Families who put out Christmas crib figures want a small lit nativity stable to stand them in. It goes on a shelf or sideboard indoors, is lit about six hours an evening for six weeks, and spends the rest of the year in its box. The figures must be seen from the front and from both sides. The shelter should look like a crooked country shed, not a neat doll's house. A light above the figures stands for the star and should throw visible rays on the surface around it.

Children will push it, people will lean on it while reaching past, and someone will pick it up by the roof with the figures still aboard.

The maker is a small joinery with two people at the bench. Its smallest cutter is 3 mm, and there is no money for moulds or dies.

| Item | Target or limit |
|---|---|
| Volume | 300 a year, in a few batches |
| Overall size, without loose cord | at most 560 wide, 270 deep, 360 mm high |
| Mass, complete | at most 2.5 kg |
| Figures | up to 180 mm tall, 3 kg in all |
| Clear floor | at least 280 x 160 mm |
| Front opening, at 180 mm height | at least 260 mm wide |
| Backward push at the ridge, base held | 50 N, no damage |
| Brief downward lean anywhere along the ridge | 100 N, no tipping or breakage |
| Lift by the roof, figures aboard | no joint opens |
| Mains | 127 and 220 V, two-pin NBR 14136 socket |
| Voltage on the stable itself | at most 30 V |
| Replacing the light source | from the front, by hand |
| Materials and bought parts | at most €25 a piece |

**Design reasoning**

**What has to stay open, and what then holds the roof**

The figures must show from three sides, so the roof can only stand on slender supports. The star needs something solid behind it, above the figures. That suggests a gable at the rear and an open frame at the front.

I weigh two layouts. Four posts with rails along the sides would stiffen the roof from front to back, but they add pieces and joints, and the light would still need a panel. The other is a back wall cut as a gable on two legs, with a front portal of two posts and a rafter. The planks tie the two together, and the feet resist the sway. I take the second, provided the feet are strong enough.

A solid back wall would be simpler. The opening I cut in it, 294 x 165 mm, removes 294 x 165 x 12 mm of plywood, about 0.4 kg. The stable comes to 2.2 kg with the opening and would be 2.6 kg without it, over the limit.

Everything wooden is plywood. In solid wood the rafter's arms, 36.5° apart, could not both follow the grain, and neither could a post and its brace. The base is 15 mm, the frame 12 mm and the roof 6 mm. With wall, posts and rafter all from one thickness, they nest on the same sheets.

**Feet that take the push**

A 50 N push at the ridge, 0.31 m above the floor, gives 15.5 Nm. The ridge stands 36 mm left of centre, so about 60% goes to the left side: 9.3 Nm. Shared by width between a 48 mm leg and a 25 mm post, that is 6.1 Nm in the leg and 3.2 Nm in the post.

A butted foot with two screws up its middle has only 6 mm of lever: 6.1 Nm / 6 mm is about 1,000 N, or 500 N a screw. I do not trust screw threads in a plywood edge with that. So each foot gets a glued tenon 10 mm long. The wall's are 40 x 9 mm, narrowing to 36.8 mm at the root, where the cutter's radius is let in. The bending stress is 6,100 / (36.8 x 9² / 6) = 12 MPa. The glue on the cheeks sees 6,100 / 9 / 400 = 1.7 MPa. The left post's root, 13.8 x 12 mm, sees 10 MPa. Birch plywood takes some 30 MPa even across its face grain, so with birch sheet there is margin in bending; the glue, part of it on ply edges, needs a test.

The wall's tenons are rebated from the rear to 9 mm. This leaves a lip of 6.9 mm behind the mortise; a full 12 mm tenon would leave 3.9 mm. The mortises are 10.5 mm deep, so the shoulders close first. Screws of 3 x 20 mm from below draw them down, with their heads sunk 1 mm clear of the furniture.

**The front portal**

Cut in one piece, the portal needs a blank of about 410 x 310 mm, mostly waste. As three pieces the blanks total about 89,000 mm² against 127,000 mm², so the cost aim decides for three. Each post is a Y: an upright and a brace that leans inward at 26° from 144 mm up. Both tops lap the front of the rafter and are glued and screwed from behind. The closed triangle stops the portal from racking sideways. The uprights stand 331 mm apart, and at 180 mm height the braces still leave 296 mm.

The rafter is 32 mm deep, measured vertically. A 100 N lean on the front end of the ridge puts 100 x 141 / 83 = 170 N on it. Over the 257 mm between brace screws that makes about 10 Nm, or 5 MPa at the crown.

**A crooked roof from one plank**

For the look, the slopes are 22° on the left and 14.5° on the right. With the ridge off centre, the right slope is about one plank row longer than the left. So the rows match, and six of the seven planks are one part, 78 x 155 x 6 mm.

Planks lapped like weatherboards normally rest on sharp edges, which glue badly. Here the common plank has a 9 mm bevel at 5°, because the lower edge rises 6 mm in a pitch of 69 mm. The bevel lies flat on the frame. The eave plank is turned over, so its bevel seats the next plank. Every lap is then a flat glue face.

At the top, the ridge plank spans from the upper right plank to the upper left one. The left one is therefore a special: 84 mm wide, with a nose past the ridge and a second bevel that gives a 6.5 mm seat.

The planks end 4 mm behind the base. A lean there acts 6 mm outside the line the base tips on: 0.6 Nm, against about 20 N x 75 mm = 1.5 Nm of righting moment. Beyond about 15 mm it would tip.

**A star that can be serviced**

A moulded star of our own is ruled out by the tooling limit. I buy a flat E14 fairground cabochon, a fluted amber cap 60 mm across, whose flutes should break the light into rays. Its bulb takes 1.2 W at 24 V. Batteries lose: six hours is 7 Wh, two or three alkaline AA cells every evening. A plug-in supply for 100–240 V keeps mains off the stable.

The fitting clamps a panel of 10 mm at most, so a counterbore 3 mm deep leaves 9 mm of wall. Its 22 mm spigot enters a 22.5 mm hole, and a keyway stops it turning when the cap is unscrewed. There are 71 mm between wall and rafter, room to draw out the 35 mm bulb.

**Making and assembling 300**

All wooden pieces are routed from sheet, with inside corners of 1.6 mm or more for the 3 mm cutter. The base is drilled and cut out face down, then turned over for its mortises and upper edge. The wall is cut from the rear, where its counterbore and rebates lie. The pilot holes in the feet are drilled in a jig. The planks are turned over to finish their rounded edges. Screws, brads, light, cord, switch and supply are bought.

The posts are glued and screwed to the rafter first, and the stop is glued to the back of the wall. Wall and portal go into the base, then six screws from below. Planks follow from the eaves up, glued and pinned, the ridge plank last. Glue needs bare wood, so sanding, stain and varnish come after. Then the lamp body goes in from the front, the holder from behind, the bulb and the cap, and last the cord with its clips.

**Check against the brief**

- Volume: suited to 300 a year, with no dedicated moulds or dies.
- Size: met, 502 x 240 x 326 mm within 560 x 270 x 360 mm; the stop behind the ridge sets the back.
- Mass: met, about 2.2 kg of the 2.5 kg allowed. Some 2.9 dm³ of plywood at 0.68 kg/dm³ is 2.0 kg, plus light, supply and fixings.
- Figures: met. The lamp's lower edge is 199 mm above the floor, over figures of 180 mm, and the base lies flat on the furniture under the 3 kg. From each side they show below the eaves, about 220 mm up, past a post 12 mm thick.
- Clear floor: met, 331 mm between posts and at least 183 mm in front of the wall, where 280 x 160 mm is asked.
- Front opening: met, 296 mm at 180 mm height against a minimum of 260 mm.
- 50 N push: to be tested. Bending has margin by calculation, 12 MPa at the worst tenon root against some 30 MPa for birch plywood, but the glue in the feet sees 1.7 MPa.
- 100 N lean: no tipping, by calculation. Strength is to be tested: at the front end one plank alone would see 100 x 52 / 468 = 11 MPa, and the roof pulls up on the wall with 100 x 58 / 83 = 70 N, held by brads and by glue on a plywood edge.
- Lift with figures: with 3 kg at the front edge, the rafter is pulled by (20 x 67 + 30 x 206) / 83 = 91 N. On about 200 mm² of glue beside the ridge that is 0.45 MPa, with brads 18 mm or more deep as a second hold. To be tested, since the glue sits on plywood edges.
- Mains and voltage: met. The supply takes 100–240 V through a two-pin NBR 14136 plug, and the stable carries 24 V, under the 30 V limit.
- Changing the bulb: met, by unscrewing the cap. Six hours on 42 evenings is 252 h a year, little for an LED.
- Rays on the wall: to be tested.
- Cost: not costed, so the €25 limit isn't shown to be kept; the sheets and bought parts have to be priced before release. Shared sheets, the split portal, the common plank and the bought light serve it.

One weakness I can't accept. Standing free, the stable tips backward at about 5 N at the ridge (1.5 Nm / 0.33 m). Extending the base back level with the lamp nut would only raise that to about 6 N. Children will push it, so a leaflet in the box must tell the family to stand it with its back touching a wall of the room. If the lamp nut were what touched, 67 mm below the top of the roof, a 50 N push up there would turn the base forward with 3.4 Nm against the 1.5 Nm of its weight, and only friction would hold it. So a plywood stop, 50 x 21 x 12 mm, is glued behind the ridge and reaches 1 mm further back than the nut. It touches 23 mm below the top: 50 N x 23 mm is 1.2 Nm, and the base stays put even on a slippery sideboard. Away from a wall the stable still tips at 5 N, and the leaflet must say so. That stays open: the buyer has to be asked whether standing it against a wall is a fair condition, and if not, the base needs a clamp or tie to the furniture. Neither leaflet nor box is in the model yet.

Other weaknesses I accept. The fitting takes its own flat 24 V bulb, not a household one. A 5 mm gap stays open under the ridge plank, with brads visible across it, and light leaks through the wedges under the tilted planks. The post mortises depend on true sheet thickness, so each batch must be measured.

design.py (build123d, millimetres) builds the pieces and their assembly, and ends with product, the parts list, where each made piece names the folder of its shop programs. Its other words: bodies: what moves as one, the first standing still; joins: how the copies of a body hold; joints: a tree, each at 0 in the pose drawn; holds_by: the pair that keeps a setting, or hand, or load; flexible: thin and springy; cables: drawn only; order: each copy with the way it comes from, and how far; show: about six seconds of the product at work; comes_out: pulls right out; carries: the load of its use; yearly: how many are made in a year; spec: the ratings, loads, sizes and flows of such a product.

FILE: design.py
"""Plywood nativity stable with a lapped plank roof and a cabochon lamp for its star."""
from math import asin, cos, degrees, radians, sin, tan

from build123d import *


LEFT, RIGHT = -1, 1

# Base: straight along the back, free-form round the front
BASE_T, BASE_HALF, BASE_EDGE_R, BASE_CORNER_R = 15, 220, 2, 5
BASE_REAR_Y = 16  # leaves a lip of 7 behind the wall's mortises
BASE_CURVES = [(225, -104, 85), (286, -198, 30), (211, -208, 95), (89, -183, 230),  # corner x, y and its radius
               (-89, -201, 775), (-176, -193, 100), (-225, -178, 35), (-207, -98, 70)]

# Frame: heights are from the top of the base, and y = 0 is the front of the back wall
FRAME_T = 12  # set to the measured sheet for each batch; the mortises follow it
RIDGE_X, RIDGE_H = -36, 300
SLOPE = {LEFT: 22, RIGHT: 14.5}
WALL_HALF, OPENING_HALF, OPENING_H = 195, 147, 165
LEG_X, LEG_W = (WALL_HALF + OPENING_HALF) / 2, WALL_HALF - OPENING_HALF
PORTAL_Y = -83  # where the posts lie against the rafter
RAFTER_HALF, RAFTER_DROP, RAFTER_CROOK_R = 205, 32, 4
POST_OUTER, KNEE_H, KNEE_R, BRACE_LEAN = 192, 144, 20, 26
POST_W = {LEFT: 25, RIGHT: 28}
BRACE_W = {LEFT: 20, RIGHT: 23}
CORNER_R = 1.6  # the forks and the opening keep the radius of a 3 mm cutter

# Feet: each has a glued tenon, drawn home by screws from below
TENON_L, TENON_SHOULDER, TENON_PLAY, MORTISE_DEPTH = 10, 4, 0.2, 10.5
LEG_TENON_T = 9  # the wall's tenons are rebated from the rear

# Roof: a shallow bevel along one edge of each plank lets it lie flat on the frame or on its neighbour
PLANK_W, PLANK_T, PLANK_EDGE_R, PLANK_LAP = 78, 6, 1, 9
ROOF_FRONT_Y = -135
PLANK_L = 155  # ends just behind the base, so that a lean on the roof cannot tip the stable
FIRST_PLANK = {LEFT: 8, RIGHT: 76}  # from the ridge down the slope to where the bevel starts
RIDGE_NOSE = 7  # the top left plank reaches so far past the ridge to seat the ridge plank
PLANK_PITCH = PLANK_W - PLANK_LAP
PLANK_TILT = degrees(asin(PLANK_T / PLANK_PITCH))

# Back stop: close under the ridge, it meets the wall of the room just before the lamp's nut would
STOP_W, STOP_L, STOP_H, STOP_CORNER_R = 50, 21, 288, 3

# Fastenings
SCREW_D, SCREW_L, SCREW_HEAD_D, SCREW_SUNK, CLEARANCE_D, PILOT_D = 3, 20, 6, 1, 3.2, 2.1
LEG_SCREW_PITCH, FOOT_PILOT_DEPTH, LAP_PILOT_DEPTH = 22, 16.5, 9.5
BRAD_D, BRAD_L, BRAD_HEAD_D = 1, 30, 1.6
AT_EAVE, AT_LAP, AT_HEEL, AT_RIDGE = 20, PLANK_PITCH - PLANK_LAP / 2, 0, 57  # brads, from the start of a plank's bevel
BRAD_ROWS = [[AT_EAVE], [AT_LAP], [AT_LAP, AT_HEEL], [AT_EAVE], [AT_LAP], [AT_LAP], [-PLANK_LAP / 2, AT_RIDGE]]  # the last crosses the open gap under the ridge
BRAD_Y = (PORTAL_Y + FRAME_T / 2, FRAME_T / 2)  # over the rafter and over the wall

# Lamp: a bought flat E14 cabochon fitting, its sizes measured forward from the wall
LAMP_H = 229
CAP_D = 60
CAP_H, CAP_WALL, CAP_SKIRT, CAP_SHOULDER_R = 30, 2.5, 7, 20
FLUTES, FLUTE_R, FLUTE_DEPTH, FLUTE_SWEEP_R, FLUTE_SWEEP = 22, 4, 1.2, 24, 80
DISH_T, RIM_D, RIM_H, RIM_T = 2, 55, 7, 3
SPIGOT_D, SPIGOT_L, BARREL_D, E14_D = 22, 11, 18, 14  # the socket takes an E14 lamp base
E14_PITCH, FITTING_PITCH = 2.82, 1.5
LAMP_HOLE_D, SEAT_D, SEAT_T = 22.5, 36, 9  # takes the fitting's 22 mm spigot and panel of 10 mm at most
KEY_W, KEY_TO, KEY_L, KEYWAY_W = 4, 14, 8, 4.2  # a rib on the spigot keeps the fitting from turning in the wall
FLANGE_AF, STUB_D, STUB_END, SOCKET_FLOOR, CORD_SEAT = 30, 24, -28, -16, -18
NUT_D, NUT_L, NUT_T, NUT_BOSS_D, NUT_RIBS, NUT_RIB_R = 32, 12, 3, 17, 6, 1
BULB_D, BULB_HEAD_L, BULB_BASE_L, BULB_TIP_D, BULB_TIP_L, BULB_LIFT = 30, 12, 23, 5, 3, 2  # the fitting's own flat bulb, on an E14/23 base
CONTACT_W, CONTACT_T, CONTACT_PRESS, SPIKE_L = 2, 0.4, 0.4, 1.5
SPIKE_X = {LEFT: -6, RIGHT: 7.4}  # centre and side contact

# Cord, switch and supply, behind the right leg
CORE_D, CORD_BEND_R = 2.5, 20  # H03VH-H flat twin, 2.5 x 5
CORD_GRIP = 2  # the rear nut and each clip squeeze the cord to this
CLIP_AT = [(80, LAMP_H, 0), (LEG_X, 170, -90), (LEG_X, 30, -90)]  # x, height, heading of the cord
CLIP_SIZE, CLIP_NAIL_D, CLIP_NAIL_L, CLIP_NAIL_OFFSET = (6, 13, 5), 1.6, 14, 5
SWITCH_AT, SWITCH_SIZE, ROCKER_SIZE, ROCKER_THROW = (188, 95), (26, 60, 16), (11, 20, 8), 20
SUPPLY_AT, SUPPLY_SIZE = (208, 205), (30, 62, 44)
PLUG_PIN_D, PLUG_PIN_L, PLUG_PIN_PITCH = 4, 19, 19  # NBR 14136 two-pin plug
PLUG_W, PLUG_T, PLUG_L = 35.3, 13.7, 18  # its nose enters the socket's recess

ON_FLOOR = (Align.CENTER, Align.CENTER, Align.MIN)
HANGING = (Align.CENTER, Align.CENTER, Align.MAX)
POST_X = {side: side * (POST_OUTER - w / 2) for side, w in POST_W.items()}
POST_AT = [(x, PORTAL_Y - FRAME_T / 2) for x in POST_X.values()]
POST_TENON_W = {side: w - 2 * TENON_SHOULDER for side, w in POST_W.items()}
LEG_TENON_W = LEG_W - 2 * TENON_SHOULDER
LEG_SCREW_AT = [(side * LEG_X + way * LEG_SCREW_PITCH / 2, LEG_TENON_T / 2) for side in (LEFT, RIGHT) for way in (LEFT, RIGHT)]
MORTISES = [((side * LEG_X, LEG_TENON_T / 2), LEG_TENON_W + TENON_PLAY, LEG_TENON_T + TENON_PLAY) for side in (LEFT, RIGHT)] + [
    (at, w + TENON_PLAY, FRAME_T + TENON_PLAY) for at, w in zip(POST_AT, POST_TENON_W.values())]  # middle, length, width


def roof_h(x):
    """Height of the gable's top edge."""
    return RIDGE_H - abs(x - RIDGE_X) * tan(radians(SLOPE[LEFT if x < RIDGE_X else RIGHT]))


def roof_line(half, drop=0):
    return [(x, roof_h(x) - drop) for x in (half, RIDGE_X, -half)]


def brace_point(side, across, drop=0):
    """Where a line along the brace, so far across from its lower edge, meets the roof line less drop."""
    x, h = side * (POST_OUTER - POST_W[side]), KNEE_H + across / sin(radians(BRACE_LEAN))
    lean = tan(radians(BRACE_LEAN))
    rise = (roof_h(x) - drop - h) / (1 - lean * tan(radians(SLOPE[side])))
    return x - side * rise * lean, h + rise


def lap_screws(side):
    """The middles of a post's two laps on the rafter."""
    x, drop = POST_X[side], RAFTER_DROP / 2
    return [(x, roof_h(x) - drop), brace_point(side, BRACE_W[side] / 2, drop)]


def corner(sketch, x, y):
    return sketch.vertices().sort_by_distance((x, y, 0))[0]


def underside(points):
    return Locations(*[Plane((x, y, 0), z_dir=(0, 0, -1)) for x, y in points])


def tenon(width):
    """Hangs below the shoulders; the cutter's radius is let into its flanks, so that the shoulders close."""
    with BuildSketch() as shape:
        Rectangle(width, TENON_L, align=(Align.CENTER, Align.MAX))
        with Locations((-width / 2, -CORNER_R), (width / 2, -CORNER_R)):
            Circle(CORNER_R, mode=Mode.SUBTRACT)
    return shape.sketch


def mortise(length, width):
    """The cutter runs on past each corner, under the shoulders, so that the tenon fits on four sides."""
    with BuildSketch() as shape:
        Rectangle(length, width)
        with GridLocations(length, width - 2 * CORNER_R, 2, 2):
            Circle(CORNER_R)
    return shape.sketch


def keyway():
    with BuildSketch() as shape:
        SlotCenterPoint((0, LAMP_H + SPIGOT_D / 2), (0, LAMP_H + KEY_TO), KEYWAY_W)
    return shape.sketch


def foot_pilots(xs, tenon_t):
    return Locations(*[Plane((x, -TENON_L, FRAME_T - tenon_t / 2), z_dir=(0, -1, 0)) for x in xs])


def make_base():
    corners = [(BASE_HALF, BASE_REAR_Y, BASE_CORNER_R), *BASE_CURVES, (-BASE_HALF, BASE_REAR_Y, BASE_CORNER_R)]
    with BuildPart() as base:
        with BuildSketch() as plan:
            Polygon(*[(x, y) for x, y, _ in reversed(corners)], align=None)
            for x, y, r in corners:
                fillet(corner(plan, x, y), r)
        extrude(amount=BASE_T)
        fillet(base.edges().filter_by(Plane.XY), BASE_EDGE_R)
        with BuildSketch(Plane.XY.offset(BASE_T)):
            for at, length, width in MORTISES:
                with Locations(at):
                    add(mortise(length, width))
        extrude(amount=-MORTISE_DEPTH, mode=Mode.SUBTRACT)
        with underside(LEG_SCREW_AT + POST_AT):
            CounterSinkHole(CLEARANCE_D / 2, SCREW_HEAD_D / 2 + SCREW_SUNK, counter_sink_angle=90)
    return base.part


def make_back_wall():
    with BuildPart() as wall:
        with BuildSketch() as gable:
            Polygon((-WALL_HALF, 0), (WALL_HALF, 0), *roof_line(WALL_HALF), align=None)
            Rectangle(2 * OPENING_HALF, OPENING_H, align=(Align.CENTER, Align.MIN), mode=Mode.SUBTRACT)
            fillet([corner(gable, side * OPENING_HALF, OPENING_H) for side in (LEFT, RIGHT)], CORNER_R)
        extrude(amount=FRAME_T)
        with BuildSketch(Plane.XY.offset(FRAME_T)):
            with Locations((-LEG_X, 0), (LEG_X, 0)):
                add(tenon(LEG_TENON_W))
        extrude(amount=-LEG_TENON_T)
        with underside([(0, LAMP_H)]):
            CounterBoreHole(LAMP_HOLE_D / 2, SEAT_D / 2, FRAME_T - SEAT_T)
        extrude(keyway(), amount=FRAME_T, mode=Mode.SUBTRACT)
        with foot_pilots([x for x, _ in LEG_SCREW_AT], LEG_TENON_T):
            Hole(PILOT_D / 2, FOOT_PILOT_DEPTH)
    return wall.part


def make_back_stop():
    """Lies level, with its top at z = 0 and its straight edge glued to the back wall."""
    with BuildPart() as stop:
        with BuildSketch() as plan:
            Rectangle(STOP_W, STOP_L, align=(Align.CENTER, Align.MIN))
            fillet(plan.vertices().group_by(Axis.Y)[-1], STOP_CORNER_R)
        extrude(amount=-FRAME_T)
    return stop.part


def make_post(side):
    outer, inner = side * POST_OUTER, side * (POST_OUTER - POST_W[side])
    fork_h = KNEE_H + BRACE_W[side] / sin(radians(BRACE_LEAN))
    outline = [(inner, 0), (outer, 0), (outer, roof_h(outer)), (inner, roof_h(inner)), (inner, fork_h),
               brace_point(side, BRACE_W[side]), brace_point(side, 0), (inner, KNEE_H)]
    with BuildPart() as post:
        with BuildSketch() as shape:
            Polygon(*outline[::side], align=None)
            with Locations((POST_X[side], 0)):
                add(tenon(POST_TENON_W[side]))
            fillet(corner(shape, inner, fork_h), CORNER_R)
            fillet(corner(shape, inner, KNEE_H), KNEE_R)
        extrude(amount=FRAME_T)
        with foot_pilots([POST_X[side]], FRAME_T):
            Hole(PILOT_D / 2, FOOT_PILOT_DEPTH)
        with underside(lap_screws(side)):
            Hole(PILOT_D / 2, LAP_PILOT_DEPTH)
    return post.part


def make_left_post():
    return make_post(LEFT)


def make_right_post():
    return make_post(RIGHT)


def make_rafter():
    with BuildPart() as rafter:
        with BuildSketch() as chevron:
            Polygon(*roof_line(RAFTER_HALF), *reversed(roof_line(RAFTER_HALF, RAFTER_DROP)), align=None)
            fillet(corner(chevron, RIDGE_X, RIDGE_H - RAFTER_DROP), RAFTER_CROOK_R)
        extrude(amount=FRAME_T)
        with underside(lap_screws(LEFT) + lap_screws(RIGHT)):
            CounterSinkHole(CLEARANCE_D / 2, SCREW_HEAD_D / 2 + SCREW_SUNK, counter_sink_angle=90)
    return rafter.part


def make_plank(bevel_w):
    """The bevel starts at x = 0 on the underside, and the rounded edge lies toward +x."""
    with BuildPart() as plank:
        with BuildSketch(Plane.XZ) as section:
            Polygon((0, 0), (PLANK_PITCH, 0), (PLANK_PITCH, PLANK_T), (-bevel_w, PLANK_T),
                    (-bevel_w, bevel_w * tan(radians(PLANK_TILT))), align=None)  # bevel
            fillet(section.vertices().group_by(Axis.X)[-1], PLANK_EDGE_R)
        extrude(amount=PLANK_L / 2, both=True)
    return plank.part


def make_roof_plank():
    return make_plank(PLANK_LAP)


def make_seat_plank():
    """The top plank on the left; its nose is bevelled to the underside of the ridge plank."""
    *_, own = slope_places(LEFT)
    with BuildPart() as plank:
        add(make_plank(FIRST_PLANK[LEFT] + RIDGE_NOSE))
        split(bisect_by=Plane(own.inverse() * ridge_place()), keep=Keep.BOTTOM)
    return plank.part


# Bought parts

def make_screw():
    r, length, head_r, point = SCREW_D / 2, SCREW_L, SCREW_HEAD_D / 2, 1.2 * SCREW_D
    with BuildPart() as screw:
        with BuildSketch(Plane.XZ):
            Polygon((0, 0), (0, -length), (0.1, -length), (r, point - length), (r, r - head_r), (head_r, 0), align=None)
        revolve(axis=Axis.Z)
    return screw.part


def make_nail(d, length, head_d):
    """The top of the head is at z = 0."""
    with BuildPart() as nail:
        Cylinder(head_d / 2, d / 2, align=HANGING)
        Cylinder(d / 2, length - d, align=HANGING)
        with Locations((0, 0, d - length)):
            Cone(0.1, d / 2, d, align=HANGING)
    return nail.part


def make_lens_cap():
    r, flat_r, crown = CAP_D / 2, CAP_D / 2 - CAP_SHOULDER_R, CAP_SKIRT + CAP_SHOULDER_R
    groove_r = r + FLUTE_R - FLUTE_DEPTH
    with BuildPart() as cap:
        for wall, mode in ((0, Mode.ADD), (CAP_WALL, Mode.SUBTRACT)):
            with BuildSketch(Plane.XZ):
                with BuildLine():
                    Polyline((0, CAP_H - wall), (0, DISH_T), (r - wall, DISH_T), (r - wall, CAP_SKIRT))
                    RadiusArc((r - wall, CAP_SKIRT), (flat_r, crown - wall), wall - CAP_SHOULDER_R)
                    TangentArc((0, CAP_H - wall), (flat_r, crown - wall), tangent=(1, 0))  # central lens
                make_face()
            revolve(axis=Axis.Z, mode=mode)
        with BuildPart(mode=Mode.PRIVATE) as flute:  # runs out toward the lens
            with BuildSketch(Plane.XY.offset(CAP_SKIRT)):
                with Locations((groove_r, 0)):
                    Circle(FLUTE_R)
            revolve(axis=Axis((groove_r - FLUTE_SWEEP_R, 0, CAP_SKIRT), (0, -1, 0)), revolution_arc=FLUTE_SWEEP)
        with PolarLocations(0, FLUTES):
            add(flute.part, mode=Mode.SUBTRACT)
    return cap.part


def make_lamp_body():
    with BuildPart() as body:
        Cylinder(CAP_D / 2, DISH_T, align=ON_FLOOR)
        Cylinder(RIM_D / 2, RIM_H, align=ON_FLOOR)
        Cylinder(SPIGOT_D / 2, SPIGOT_L, align=HANGING)
        Box(KEY_W, KEY_TO, KEY_L, align=(Align.CENTER, Align.MIN, Align.MAX))
        with Locations((0, 0, RIM_H)):
            CounterBoreHole(BARREL_D / 2, RIM_D / 2 - RIM_T, RIM_H - DISH_T)
    return body.part


def make_contact(side):
    """A brass leaf whose tail pierces one core: LEFT presses on the bulb's tip, RIGHT on its shell."""
    x, reach = SPIKE_X[side], CONTACT_PRESS - CONTACT_T / 2
    if side == LEFT:
        top = SOCKET_FLOOR + BULB_LIFT + reach
        leaf = [(x, SOCKET_FLOOR + 2 * CONTACT_T), (-BULB_TIP_D / 2, top), (BULB_TIP_D / 2, top)]
    else:
        leaf = [(x, -SPIGOT_L), (E14_D / 2 - reach, -SPIGOT_L * 2 / 3), (x, -SPIGOT_L / 3)]
    with BuildPart() as contact:
        with BuildSketch(Plane.XZ.offset(-side * CORE_D / 2)):
            with BuildLine():
                FilletPolyline((x, CORD_SEAT - SPIKE_L), *leaf, radius=2 * CONTACT_T)
            trace(line_width=CONTACT_T)
        extrude(amount=CONTACT_W / 2, both=True)
        chamfer(contact.edges().filter_by(Axis.X).group_by(Axis.Z)[0], 0.45 * CONTACT_W)  # the spike's point
    return contact.part


def make_lampholder():
    with BuildPart() as holder:
        with BuildSketch(Plane.XY.offset(-SEAT_T)):  # hexagon flange; its back is the cord's seat
            RegularPolygon(FLANGE_AF / 2, 6, major_radius=False)
        extrude(amount=SEAT_T + CORD_SEAT)
        with Locations((0, 0, -SEAT_T)):
            Cylinder(STUB_D / 2, -SEAT_T - STUB_END, align=HANGING)
            Hole(LAMP_HOLE_D / 2, SPIGOT_L - SEAT_T + 1)  # room for the spigot's end
        Cylinder(BARREL_D / 2, -SOCKET_FLOOR, align=HANGING)
        Hole(E14_D / 2, -SOCKET_FLOOR)  # E14 socket
        with Locations((E14_D / 2, CORE_D / 2, 0)):  # room for the side contact to spring
            Box(CONTACT_W, CONTACT_W, -SOCKET_FLOOR, align=HANGING, mode=Mode.SUBTRACT)
        with BuildSketch(Plane.XY.offset(CORD_SEAT)):  # slot for the cord, and room for the nut's boss
            Rectangle(STUB_D, 2 * CORE_D)
            Circle(BARREL_D / 2)
        extrude(amount=STUB_END - CORD_SEAT, mode=Mode.SUBTRACT)
        add([make_contact(LEFT), make_contact(RIGHT)], mode=Mode.SUBTRACT)
    return holder.part


def make_rear_nut():
    """Its boss presses the cord onto the spikes, and its rim pinches the cord against the holder's flange."""
    with BuildPart() as nut:
        with BuildSketch():
            Circle(NUT_D / 2 - NUT_RIB_R)
            with PolarLocations(NUT_D / 2 - NUT_RIB_R, NUT_RIBS):
                Circle(NUT_RIB_R)
        extrude(amount=-NUT_L)
        with BuildSketch():
            Circle(STUB_D / 2)
            Circle(NUT_BOSS_D / 2, mode=Mode.SUBTRACT)
        extrude(amount=NUT_T - NUT_L, mode=Mode.SUBTRACT)
    return nut.part


def make_bulb():
    with BuildPart() as bulb:
        Cylinder(BULB_TIP_D / 2, BULB_TIP_L, align=ON_FLOOR)
        with Locations((0, 0, BULB_TIP_L)):
            Cylinder(E14_D / 2, BULB_BASE_L - BULB_TIP_L, align=ON_FLOOR)  # E14 base
        with Locations((0, 0, BULB_BASE_L)):
            Cylinder(BULB_D / 2, BULB_HEAD_L, align=ON_FLOOR)
        fillet(bulb.edges().sort_by(Axis.Z)[-1], BULB_HEAD_L / 2)
    return bulb.part


def make_cord_clip():
    with BuildPart() as clip:
        with Locations((0, CLIP_NAIL_OFFSET / 2, 0)):
            Box(*CLIP_SIZE, align=ON_FLOOR)
        fillet(clip.edges().filter_by(Axis.X).group_by(Axis.Z)[-1], 1)
        Box(CLIP_SIZE[0], 2 * CORE_D, CORD_GRIP, align=ON_FLOOR, mode=Mode.SUBTRACT)
        with Locations((0, CLIP_NAIL_OFFSET, CLIP_SIZE[2])):
            Hole(CLIP_NAIL_D / 2)
    return clip.part


def make_switch_body():
    with BuildPart() as body:
        Box(*SWITCH_SIZE, align=ON_FLOOR)
        fillet(body.edges().filter_by(Axis.Z), 8)
        fillet(body.edges().group_by(Axis.Z)[-1], 2)
        with Locations((0, 0, SWITCH_SIZE[2])):
            Box(ROCKER_SIZE[0] + 0.4, ROCKER_SIZE[1] + 2, ROCKER_SIZE[2], align=HANGING, mode=Mode.SUBTRACT)
    return body.part


def make_switch_rocker():
    with BuildPart() as rocker:
        Box(*ROCKER_SIZE)
        fillet(rocker.edges().filter_by(Axis.X), 1)
    return rocker.part


def make_supply():
    with BuildPart() as supply:
        Box(*SUPPLY_SIZE, align=ON_FLOOR)
        fillet(supply.edges(), 4)
        front = Plane((0, SUPPLY_SIZE[1] / 2, SUPPLY_SIZE[2] / 2), x_dir=(0, 0, 1), z_dir=(0, 1, 0))
        with BuildSketch(front) as nose:
            Rectangle(PLUG_W, PLUG_T)
            chamfer(nose.vertices(), PLUG_T / 3)
        extrude(amount=PLUG_L)
        with Locations(front.offset(PLUG_L)):
            with GridLocations(PLUG_PIN_PITCH, 0, 2, 1):
                Cylinder(PLUG_PIN_D / 2, PLUG_PIN_L, align=ON_FLOOR)
    return supply.part


# Places

def upright(rear_y):
    """Stands a piece of the frame on the base."""
    return Location(Plane((0, rear_y, BASE_T), x_dir=(1, 0, 0), z_dir=(0, -1, 0)))


def slope_places(side):
    """Three planks from the eave upward: the first lies flat with its bevel up, the others stand on their bevels."""
    slope = Pos(RIDGE_X, ROOF_FRONT_Y + PLANK_L / 2, BASE_T + RIDGE_H) * Rot(Z=90 - 90 * side) * Rot(Y=SLOPE[side])
    top, middle = FIRST_PLANK[side], FIRST_PLANK[side] + PLANK_PITCH
    eave = slope * Pos(middle + PLANK_PITCH * cos(radians(PLANK_TILT)), 0, PLANK_T) * Rot(X=180)
    return [eave, *[slope * Pos(down) * Rot(Y=-PLANK_TILT) for down in (middle, top)]]


def ridge_place():
    """The ridge plank is turned end for end: its bevel lies on the top right plank."""
    return slope_places(RIGHT)[-1] * Pos(-PLANK_LAP, 0, PLANK_T) * Rot(Y=PLANK_TILT) * Rot(Z=180)

def plank_tops():
    """The upper face of each plank, in the order of laying."""
    places = [*slope_places(LEFT), *slope_places(RIGHT), ridge_place()]
    return [place * (Pos(Z=PLANK_T) if Plane(place).z_dir.Z > 0 else Rot(X=180)) for place in places]


def brad_places():
    return [Pos(Y=y - top.position.Y) * top * Pos(x) for top, row in zip(plank_tops(), BRAD_ROWS) for x in row for y in BRAD_Y]

def cord(side):
    """One core from its spike to the switch, and on from the switch to the supply."""
    off, lamp_z, wall_y = side * CORE_D / 2, BASE_T + LAMP_H, FRAME_T + CORE_D / 2
    x, z, spike_y = LEG_X + off, lamp_z + off, CORD_GRIP / 2 - CORD_SEAT
    right, down, back = [1, 0, 0], [0, 0, -1], [0, 1, 0]
    switch_x, switch_y, switch_z = SWITCH_AT[0] + off, SWITCH_AT[1], SWITCH_SIZE[2] / 2
    runs = [[([SPIKE_X[side], spike_y, z], right), ([NUT_D / 2 + CORE_D, spike_y, z], right),
             ([CLIP_AT[0][0] - CORD_BEND_R, wall_y, z], right), ([LEG_X - CORD_BEND_R, wall_y, z], right),
             ([x, wall_y, lamp_z - CORD_BEND_R], down), ([x, wall_y, BASE_T + CORD_BEND_R], down),
             ([switch_x, switch_y - SWITCH_SIZE[1] / 2, switch_z], back)],
            [([switch_x, switch_y + SWITCH_SIZE[1] / 2, switch_z], back),
             ([SUPPLY_AT[0] + off, SUPPLY_AT[1] - SUPPLY_SIZE[1] / 2, switch_z], back)]]
    return [{"d": CORE_D, "finish": "brown plastic", "through": [["frame", *point] for point in run]} for run in runs]


def copies(name, first, last):
    return [f"{name}-{n}" for n in range(first, last + 1)]


def roofing():
    """Each plank is glued and pinned before the next."""
    driven = 0
    for name, top, row in zip(PLANKS, plank_tops(), BRAD_ROWS):
        first, driven = driven + 1, driven + len(row) * len(BRAD_Y)
        yield {"put": [name], "from": UP, "travel": 100}
        yield {"put": copies("Brad", first, driven), "from": list(Plane(top).z_dir), "travel": 40}


def thread(male, d, pitch, start, end):
    return {"male": male, "d": d, "pitch": pitch, "from": [0, 0, start], "to": [0, 0, end]}


def plywood(folder):
    return {"folder": folder, "material": "plywood", "finish": "walnut"}  # brown stain under matt varnish, not walnut veneer


UP, DOWN, FRONT, BACK = [0, 0, 1], [0, 0, -1], [0, -1, 0], [0, 1, 0]
LEFT_PLANKS, RIGHT_PLANKS, RIDGE_PLANK = [*copies("Roof plank", 1, 2), "Seat plank-1"], copies("Roof plank", 3, 5), "Roof plank-6"
PLANKS = [*LEFT_PLANKS, *RIGHT_PLANKS, RIDGE_PLANK]
UNDER_RAFTER = [[0, -30, 0], [0, 0, -40], [0, -130, 0]]  # the way in for the lamp's front parts
HOLDER, SWITCH = "E14 cabochon lampholder with piercing contacts, 24 V", "inline rocker cord switch 250 V 2 A"

if __name__ == "__main__":
    plank, clip, brad = make_roof_plank(), make_cord_clip(), make_nail(BRAD_D, BRAD_L, BRAD_HEAD_D)
    screw, clip_nail = make_screw(), make_nail(CLIP_NAIL_D, CLIP_NAIL_L, 2 * CLIP_NAIL_D)
    *left_planks, seat = slope_places(LEFT)
    rafter, lamp = upright(PORTAL_Y + FRAME_T), upright(0) * Pos(0, LAMP_H)
    clips = [upright(FRAME_T) * Pos(x, h) * Rot(Z=heading) * Rot(X=180) for x, h, heading in CLIP_AT]
    assembly = Compound(children=[
        Location() * make_base(),  # Base-1
        upright(FRAME_T) * make_back_wall(),  # Back wall-1
        upright(PORTAL_Y) * make_left_post(),  # Left post-1
        upright(PORTAL_Y) * make_right_post(),  # Right post-1
        rafter * make_rafter(),  # Rafter-1
        *[place * plank for place in (*left_planks, *slope_places(RIGHT), ridge_place())],  # Roof plank
        seat * make_seat_plank(),  # Seat plank-1
        Pos(RIDGE_X, FRAME_T, BASE_T + STOP_H) * make_back_stop(),  # Back stop-1
        *[Pos(x, y, SCREW_SUNK) * Rot(X=180) * screw for x, y in LEG_SCREW_AT],  # Leg screw
        *[Pos(x, y, SCREW_SUNK) * Rot(X=180) * screw for x, y in POST_AT],  # Post screw
        *[rafter * Pos(x, h, SCREW_SUNK) * Rot(X=180) * screw for x, h in lap_screws(LEFT) + lap_screws(RIGHT)],  # Lap screw
        *[place * brad for place in brad_places()],  # Brad
        lamp * make_lamp_body(),  # Lamp body-1
        lamp * make_lampholder(),  # Lampholder-1
        lamp * make_contact(LEFT),  # Centre contact-1
        lamp * make_contact(RIGHT),  # Side contact-1
        lamp * Pos(Z=CORD_SEAT - CORD_GRIP) * make_rear_nut(),  # Rear nut-1
        lamp * Pos(Z=SOCKET_FLOOR + BULB_LIFT) * make_bulb(),  # LED bulb-1
        lamp * make_lens_cap(),  # Lens cap-1
        *[place * clip for place in clips],  # Cord clip
        *[place * Pos(0, CLIP_NAIL_OFFSET, CLIP_SIZE[2] + CLIP_NAIL_D / 2) * clip_nail for place in clips],  # Clip nail
        Pos(*SWITCH_AT) * make_switch_body(),  # Switch body-1
        Pos(*SWITCH_AT, SWITCH_SIZE[2]) * Rot(X=ROCKER_THROW / 2) * make_switch_rocker(),  # Switch rocker-1
        Pos(*SUPPLY_AT) * make_supply(),  # Power supply-1
    ])

product = {
    "name": "Lit nativity stable",
    "yearly": 300,
    "pieces": {
        "Base": plywood("base"),
        "Back wall": plywood("back_wall"),
        "Left post": plywood("left_post"),
        "Right post": plywood("right_post"),
        "Rafter": plywood("rafter"),
        "Roof plank": plywood("roof_plank"),
        "Seat plank": plywood("seat_plank"),
        "Back stop": plywood("back_stop"),
        "Leg screw": {"bought": f"WOOD {SCREW_D}x{SCREW_L}"},
        "Post screw": {"bought": f"WOOD {SCREW_D}x{SCREW_L}"},
        "Lap screw": {"bought": f"WOOD {SCREW_D}x{SCREW_L}"},
        "Brad": {"bought": f"brad nail {BRAD_D} x {BRAD_L}", "material": "steel", "finish": "blackened steel"},
        "Lamp body": {"bought": "flat E14 cabochon body, 60 mm, keyed spigot", "material": "PC", "finish": "white plastic",
                      "threads": [thread(False, BARREL_D, FITTING_PITCH, -SPIGOT_L, DISH_T),
                                  thread(True, RIM_D, FITTING_PITCH, DISH_T, RIM_H)]},
        "Lampholder": {"bought": HOLDER, "material": "PA6 V0", "finish": "black plastic",
                       "threads": [thread(True, BARREL_D, FITTING_PITCH, -SPIGOT_L, 0),
                                   thread(False, E14_D, E14_PITCH, SOCKET_FLOOR, 0),
                                   thread(True, STUB_D, FITTING_PITCH, STUB_END, CORD_SEAT)]},
        "Centre contact": {"bought": HOLDER, "material": "brass C260", "finish": "brass", "flexible": True},
        "Side contact": {"bought": HOLDER, "material": "brass C260", "finish": "brass", "flexible": True},
        "Rear nut": {"bought": "cord grip nut for a cabochon lampholder", "material": "PA6 V0", "finish": "black plastic",
                     "threads": [thread(False, STUB_D, FITTING_PITCH, NUT_T - NUT_L, 0)]},
        "LED bulb": {"bought": "flat E14 LED bulb for cabochons, 30 x 35 mm, 24 V 1.2 W, warm white 3000 K", "finish": "#ffd98a plastic", "grams": 10,
                     "threads": [thread(True, E14_D, E14_PITCH, BULB_TIP_L, BULB_BASE_L)]},
        "Lens cap": {"bought": "fluted cabochon cap 60 mm, clear amber", "material": "acrylic", "finish": "#ffc233 clear",
                     "threads": [thread(False, RIM_D, FITTING_PITCH, DISH_T, CAP_SKIRT)]},
        "Cord clip": {"bought": "cable clip for flat twin cord 2 x 0.5", "material": "HDPE", "finish": "brown plastic"},
        "Clip nail": {"bought": f"nail {CLIP_NAIL_D} x {CLIP_NAIL_L}", "material": "steel", "finish": "zinc steel"},
        "Switch body": {"bought": SWITCH, "finish": "black plastic", "grams": 16},
        "Switch rocker": {"bought": SWITCH, "finish": "black plastic", "grams": 2},
        "Power supply": {"bought": "plug-in power supply 100-240 V AC to 24 V DC 6 W, class II, fused", "finish": "black plastic", "grams": 70},
    },
    "bodies": {"frame": ["Base-1"], "rocker": ["Switch rocker-1"], "cap": ["Lens cap-1"]},  # under the cap the bulb unscrews too
    "joins": [
        *[[foot, "Base-1", "glue"] for foot in ("Back wall-1", "Left post-1", "Right post-1")],
        ["Back stop-1", "Back wall-1", "glue"],
        *[[post, "Rafter-1", "glue"] for post in ("Left post-1", "Right post-1")],
        *[[plank, under, "glue"] for plank in LEFT_PLANKS + RIGHT_PLANKS for under in ("Rafter-1", "Back wall-1")],
        [LEFT_PLANKS[0], "Left post-1", "glue"], [RIGHT_PLANKS[0], "Right post-1", "glue"],
        *[[over, under, "glue"] for side in (LEFT_PLANKS, RIGHT_PLANKS) for under, over in zip(side, [*side[1:], RIDGE_PLANK])],
    ],
    "joints": [{"name": "switch", "type": "hinge", "on": "frame", "moves": "rocker", "at": [*SWITCH_AT, SWITCH_SIZE[2]],
                "axis": [1, 0, 0], "range": [-ROCKER_THROW, 0], "holds_by": ["Switch rocker-1", "Switch body-1"]},
               {"name": "cap", "type": "screw", "on": "frame", "moves": "cap", "at": [0, 0, BASE_T + LAMP_H], "axis": FRONT,
                "pitch": FITTING_PITCH, "range": [0, 360 * (RIM_H - DISH_T) / FITTING_PITCH], "comes_out": True}],
    "cables": cord(LEFT) + cord(RIGHT),  # the two cores are one flat twin cord, 2 x 0.5 mm2
    "order": [
        {"group": "portal", "steps": [
            {"put": ["Rafter-1"]},
            {"put": ["Left post-1", "Right post-1"], "from": FRONT, "travel": 20},
            {"put": copies("Lap screw", 1, 4), "from": BACK, "travel": 30}]},
        {"group": "gable", "steps": [
            {"put": ["Back wall-1"]},
            {"put": ["Back stop-1"], "from": BACK, "travel": 30}]},
        {"put": ["Base-1"]},
        {"put": ["@gable"], "from": UP, "travel": 30},
        {"put": ["@portal"], "from": UP, "travel": 30},
        {"put": copies("Leg screw", 1, len(LEG_SCREW_AT)) + copies("Post screw", 1, len(POST_AT)), "from": DOWN, "travel": 45},
        *roofing(),  # all is glued bare; the stable is then sanded, stained and varnished, before the lamp goes in
        {"put": ["Lamp body-1"], "path": UNDER_RAFTER},
        {"put": ["Lampholder-1", "Centre contact-1", "Side contact-1"], "from": BACK, "travel": 50},
        {"put": ["LED bulb-1"], "path": UNDER_RAFTER},
        {"put": ["Lens cap-1"], "path": UNDER_RAFTER},
        {"put": ["Rear nut-1"], "from": BACK, "travel": 30},  # the cord is laid in the slot first
        {"put": copies("Cord clip", 1, len(CLIP_AT)), "from": BACK, "travel": 40},
        {"put": copies("Clip nail", 1, len(CLIP_AT)), "from": BACK, "travel": 40},
        {"put": ["Switch body-1", "Switch rocker-1"], "from": BACK, "travel": 40},  # switch and supply come on the cord
        {"put": ["Power supply-1"], "from": BACK, "travel": 40},
    ],
    "show": [{"light": True, "seconds": 1.5}, {"move": {"switch": -ROCKER_THROW}, "seconds": 0.5}, {"light": False, "seconds": 1},
             {"move": {"switch": 0}, "seconds": 0.5}, {"light": True, "seconds": 2.5}],
    "carries": [{"on": ["Base-1"], "newtons": 30}, {"on": [RIDGE_PLANK], "newtons": 20}],
    "spec": {"volts": 24, "watts": 1.2, "size": [502, None, 326], "grams": 2200,
             "loads": [{"on": "Rafter-1", "newtons": 50, "way": BACK}, {"on": RIDGE_PLANK, "newtons": 100, "way": DOWN}]},  # a push with the base held, and a brief lean
}
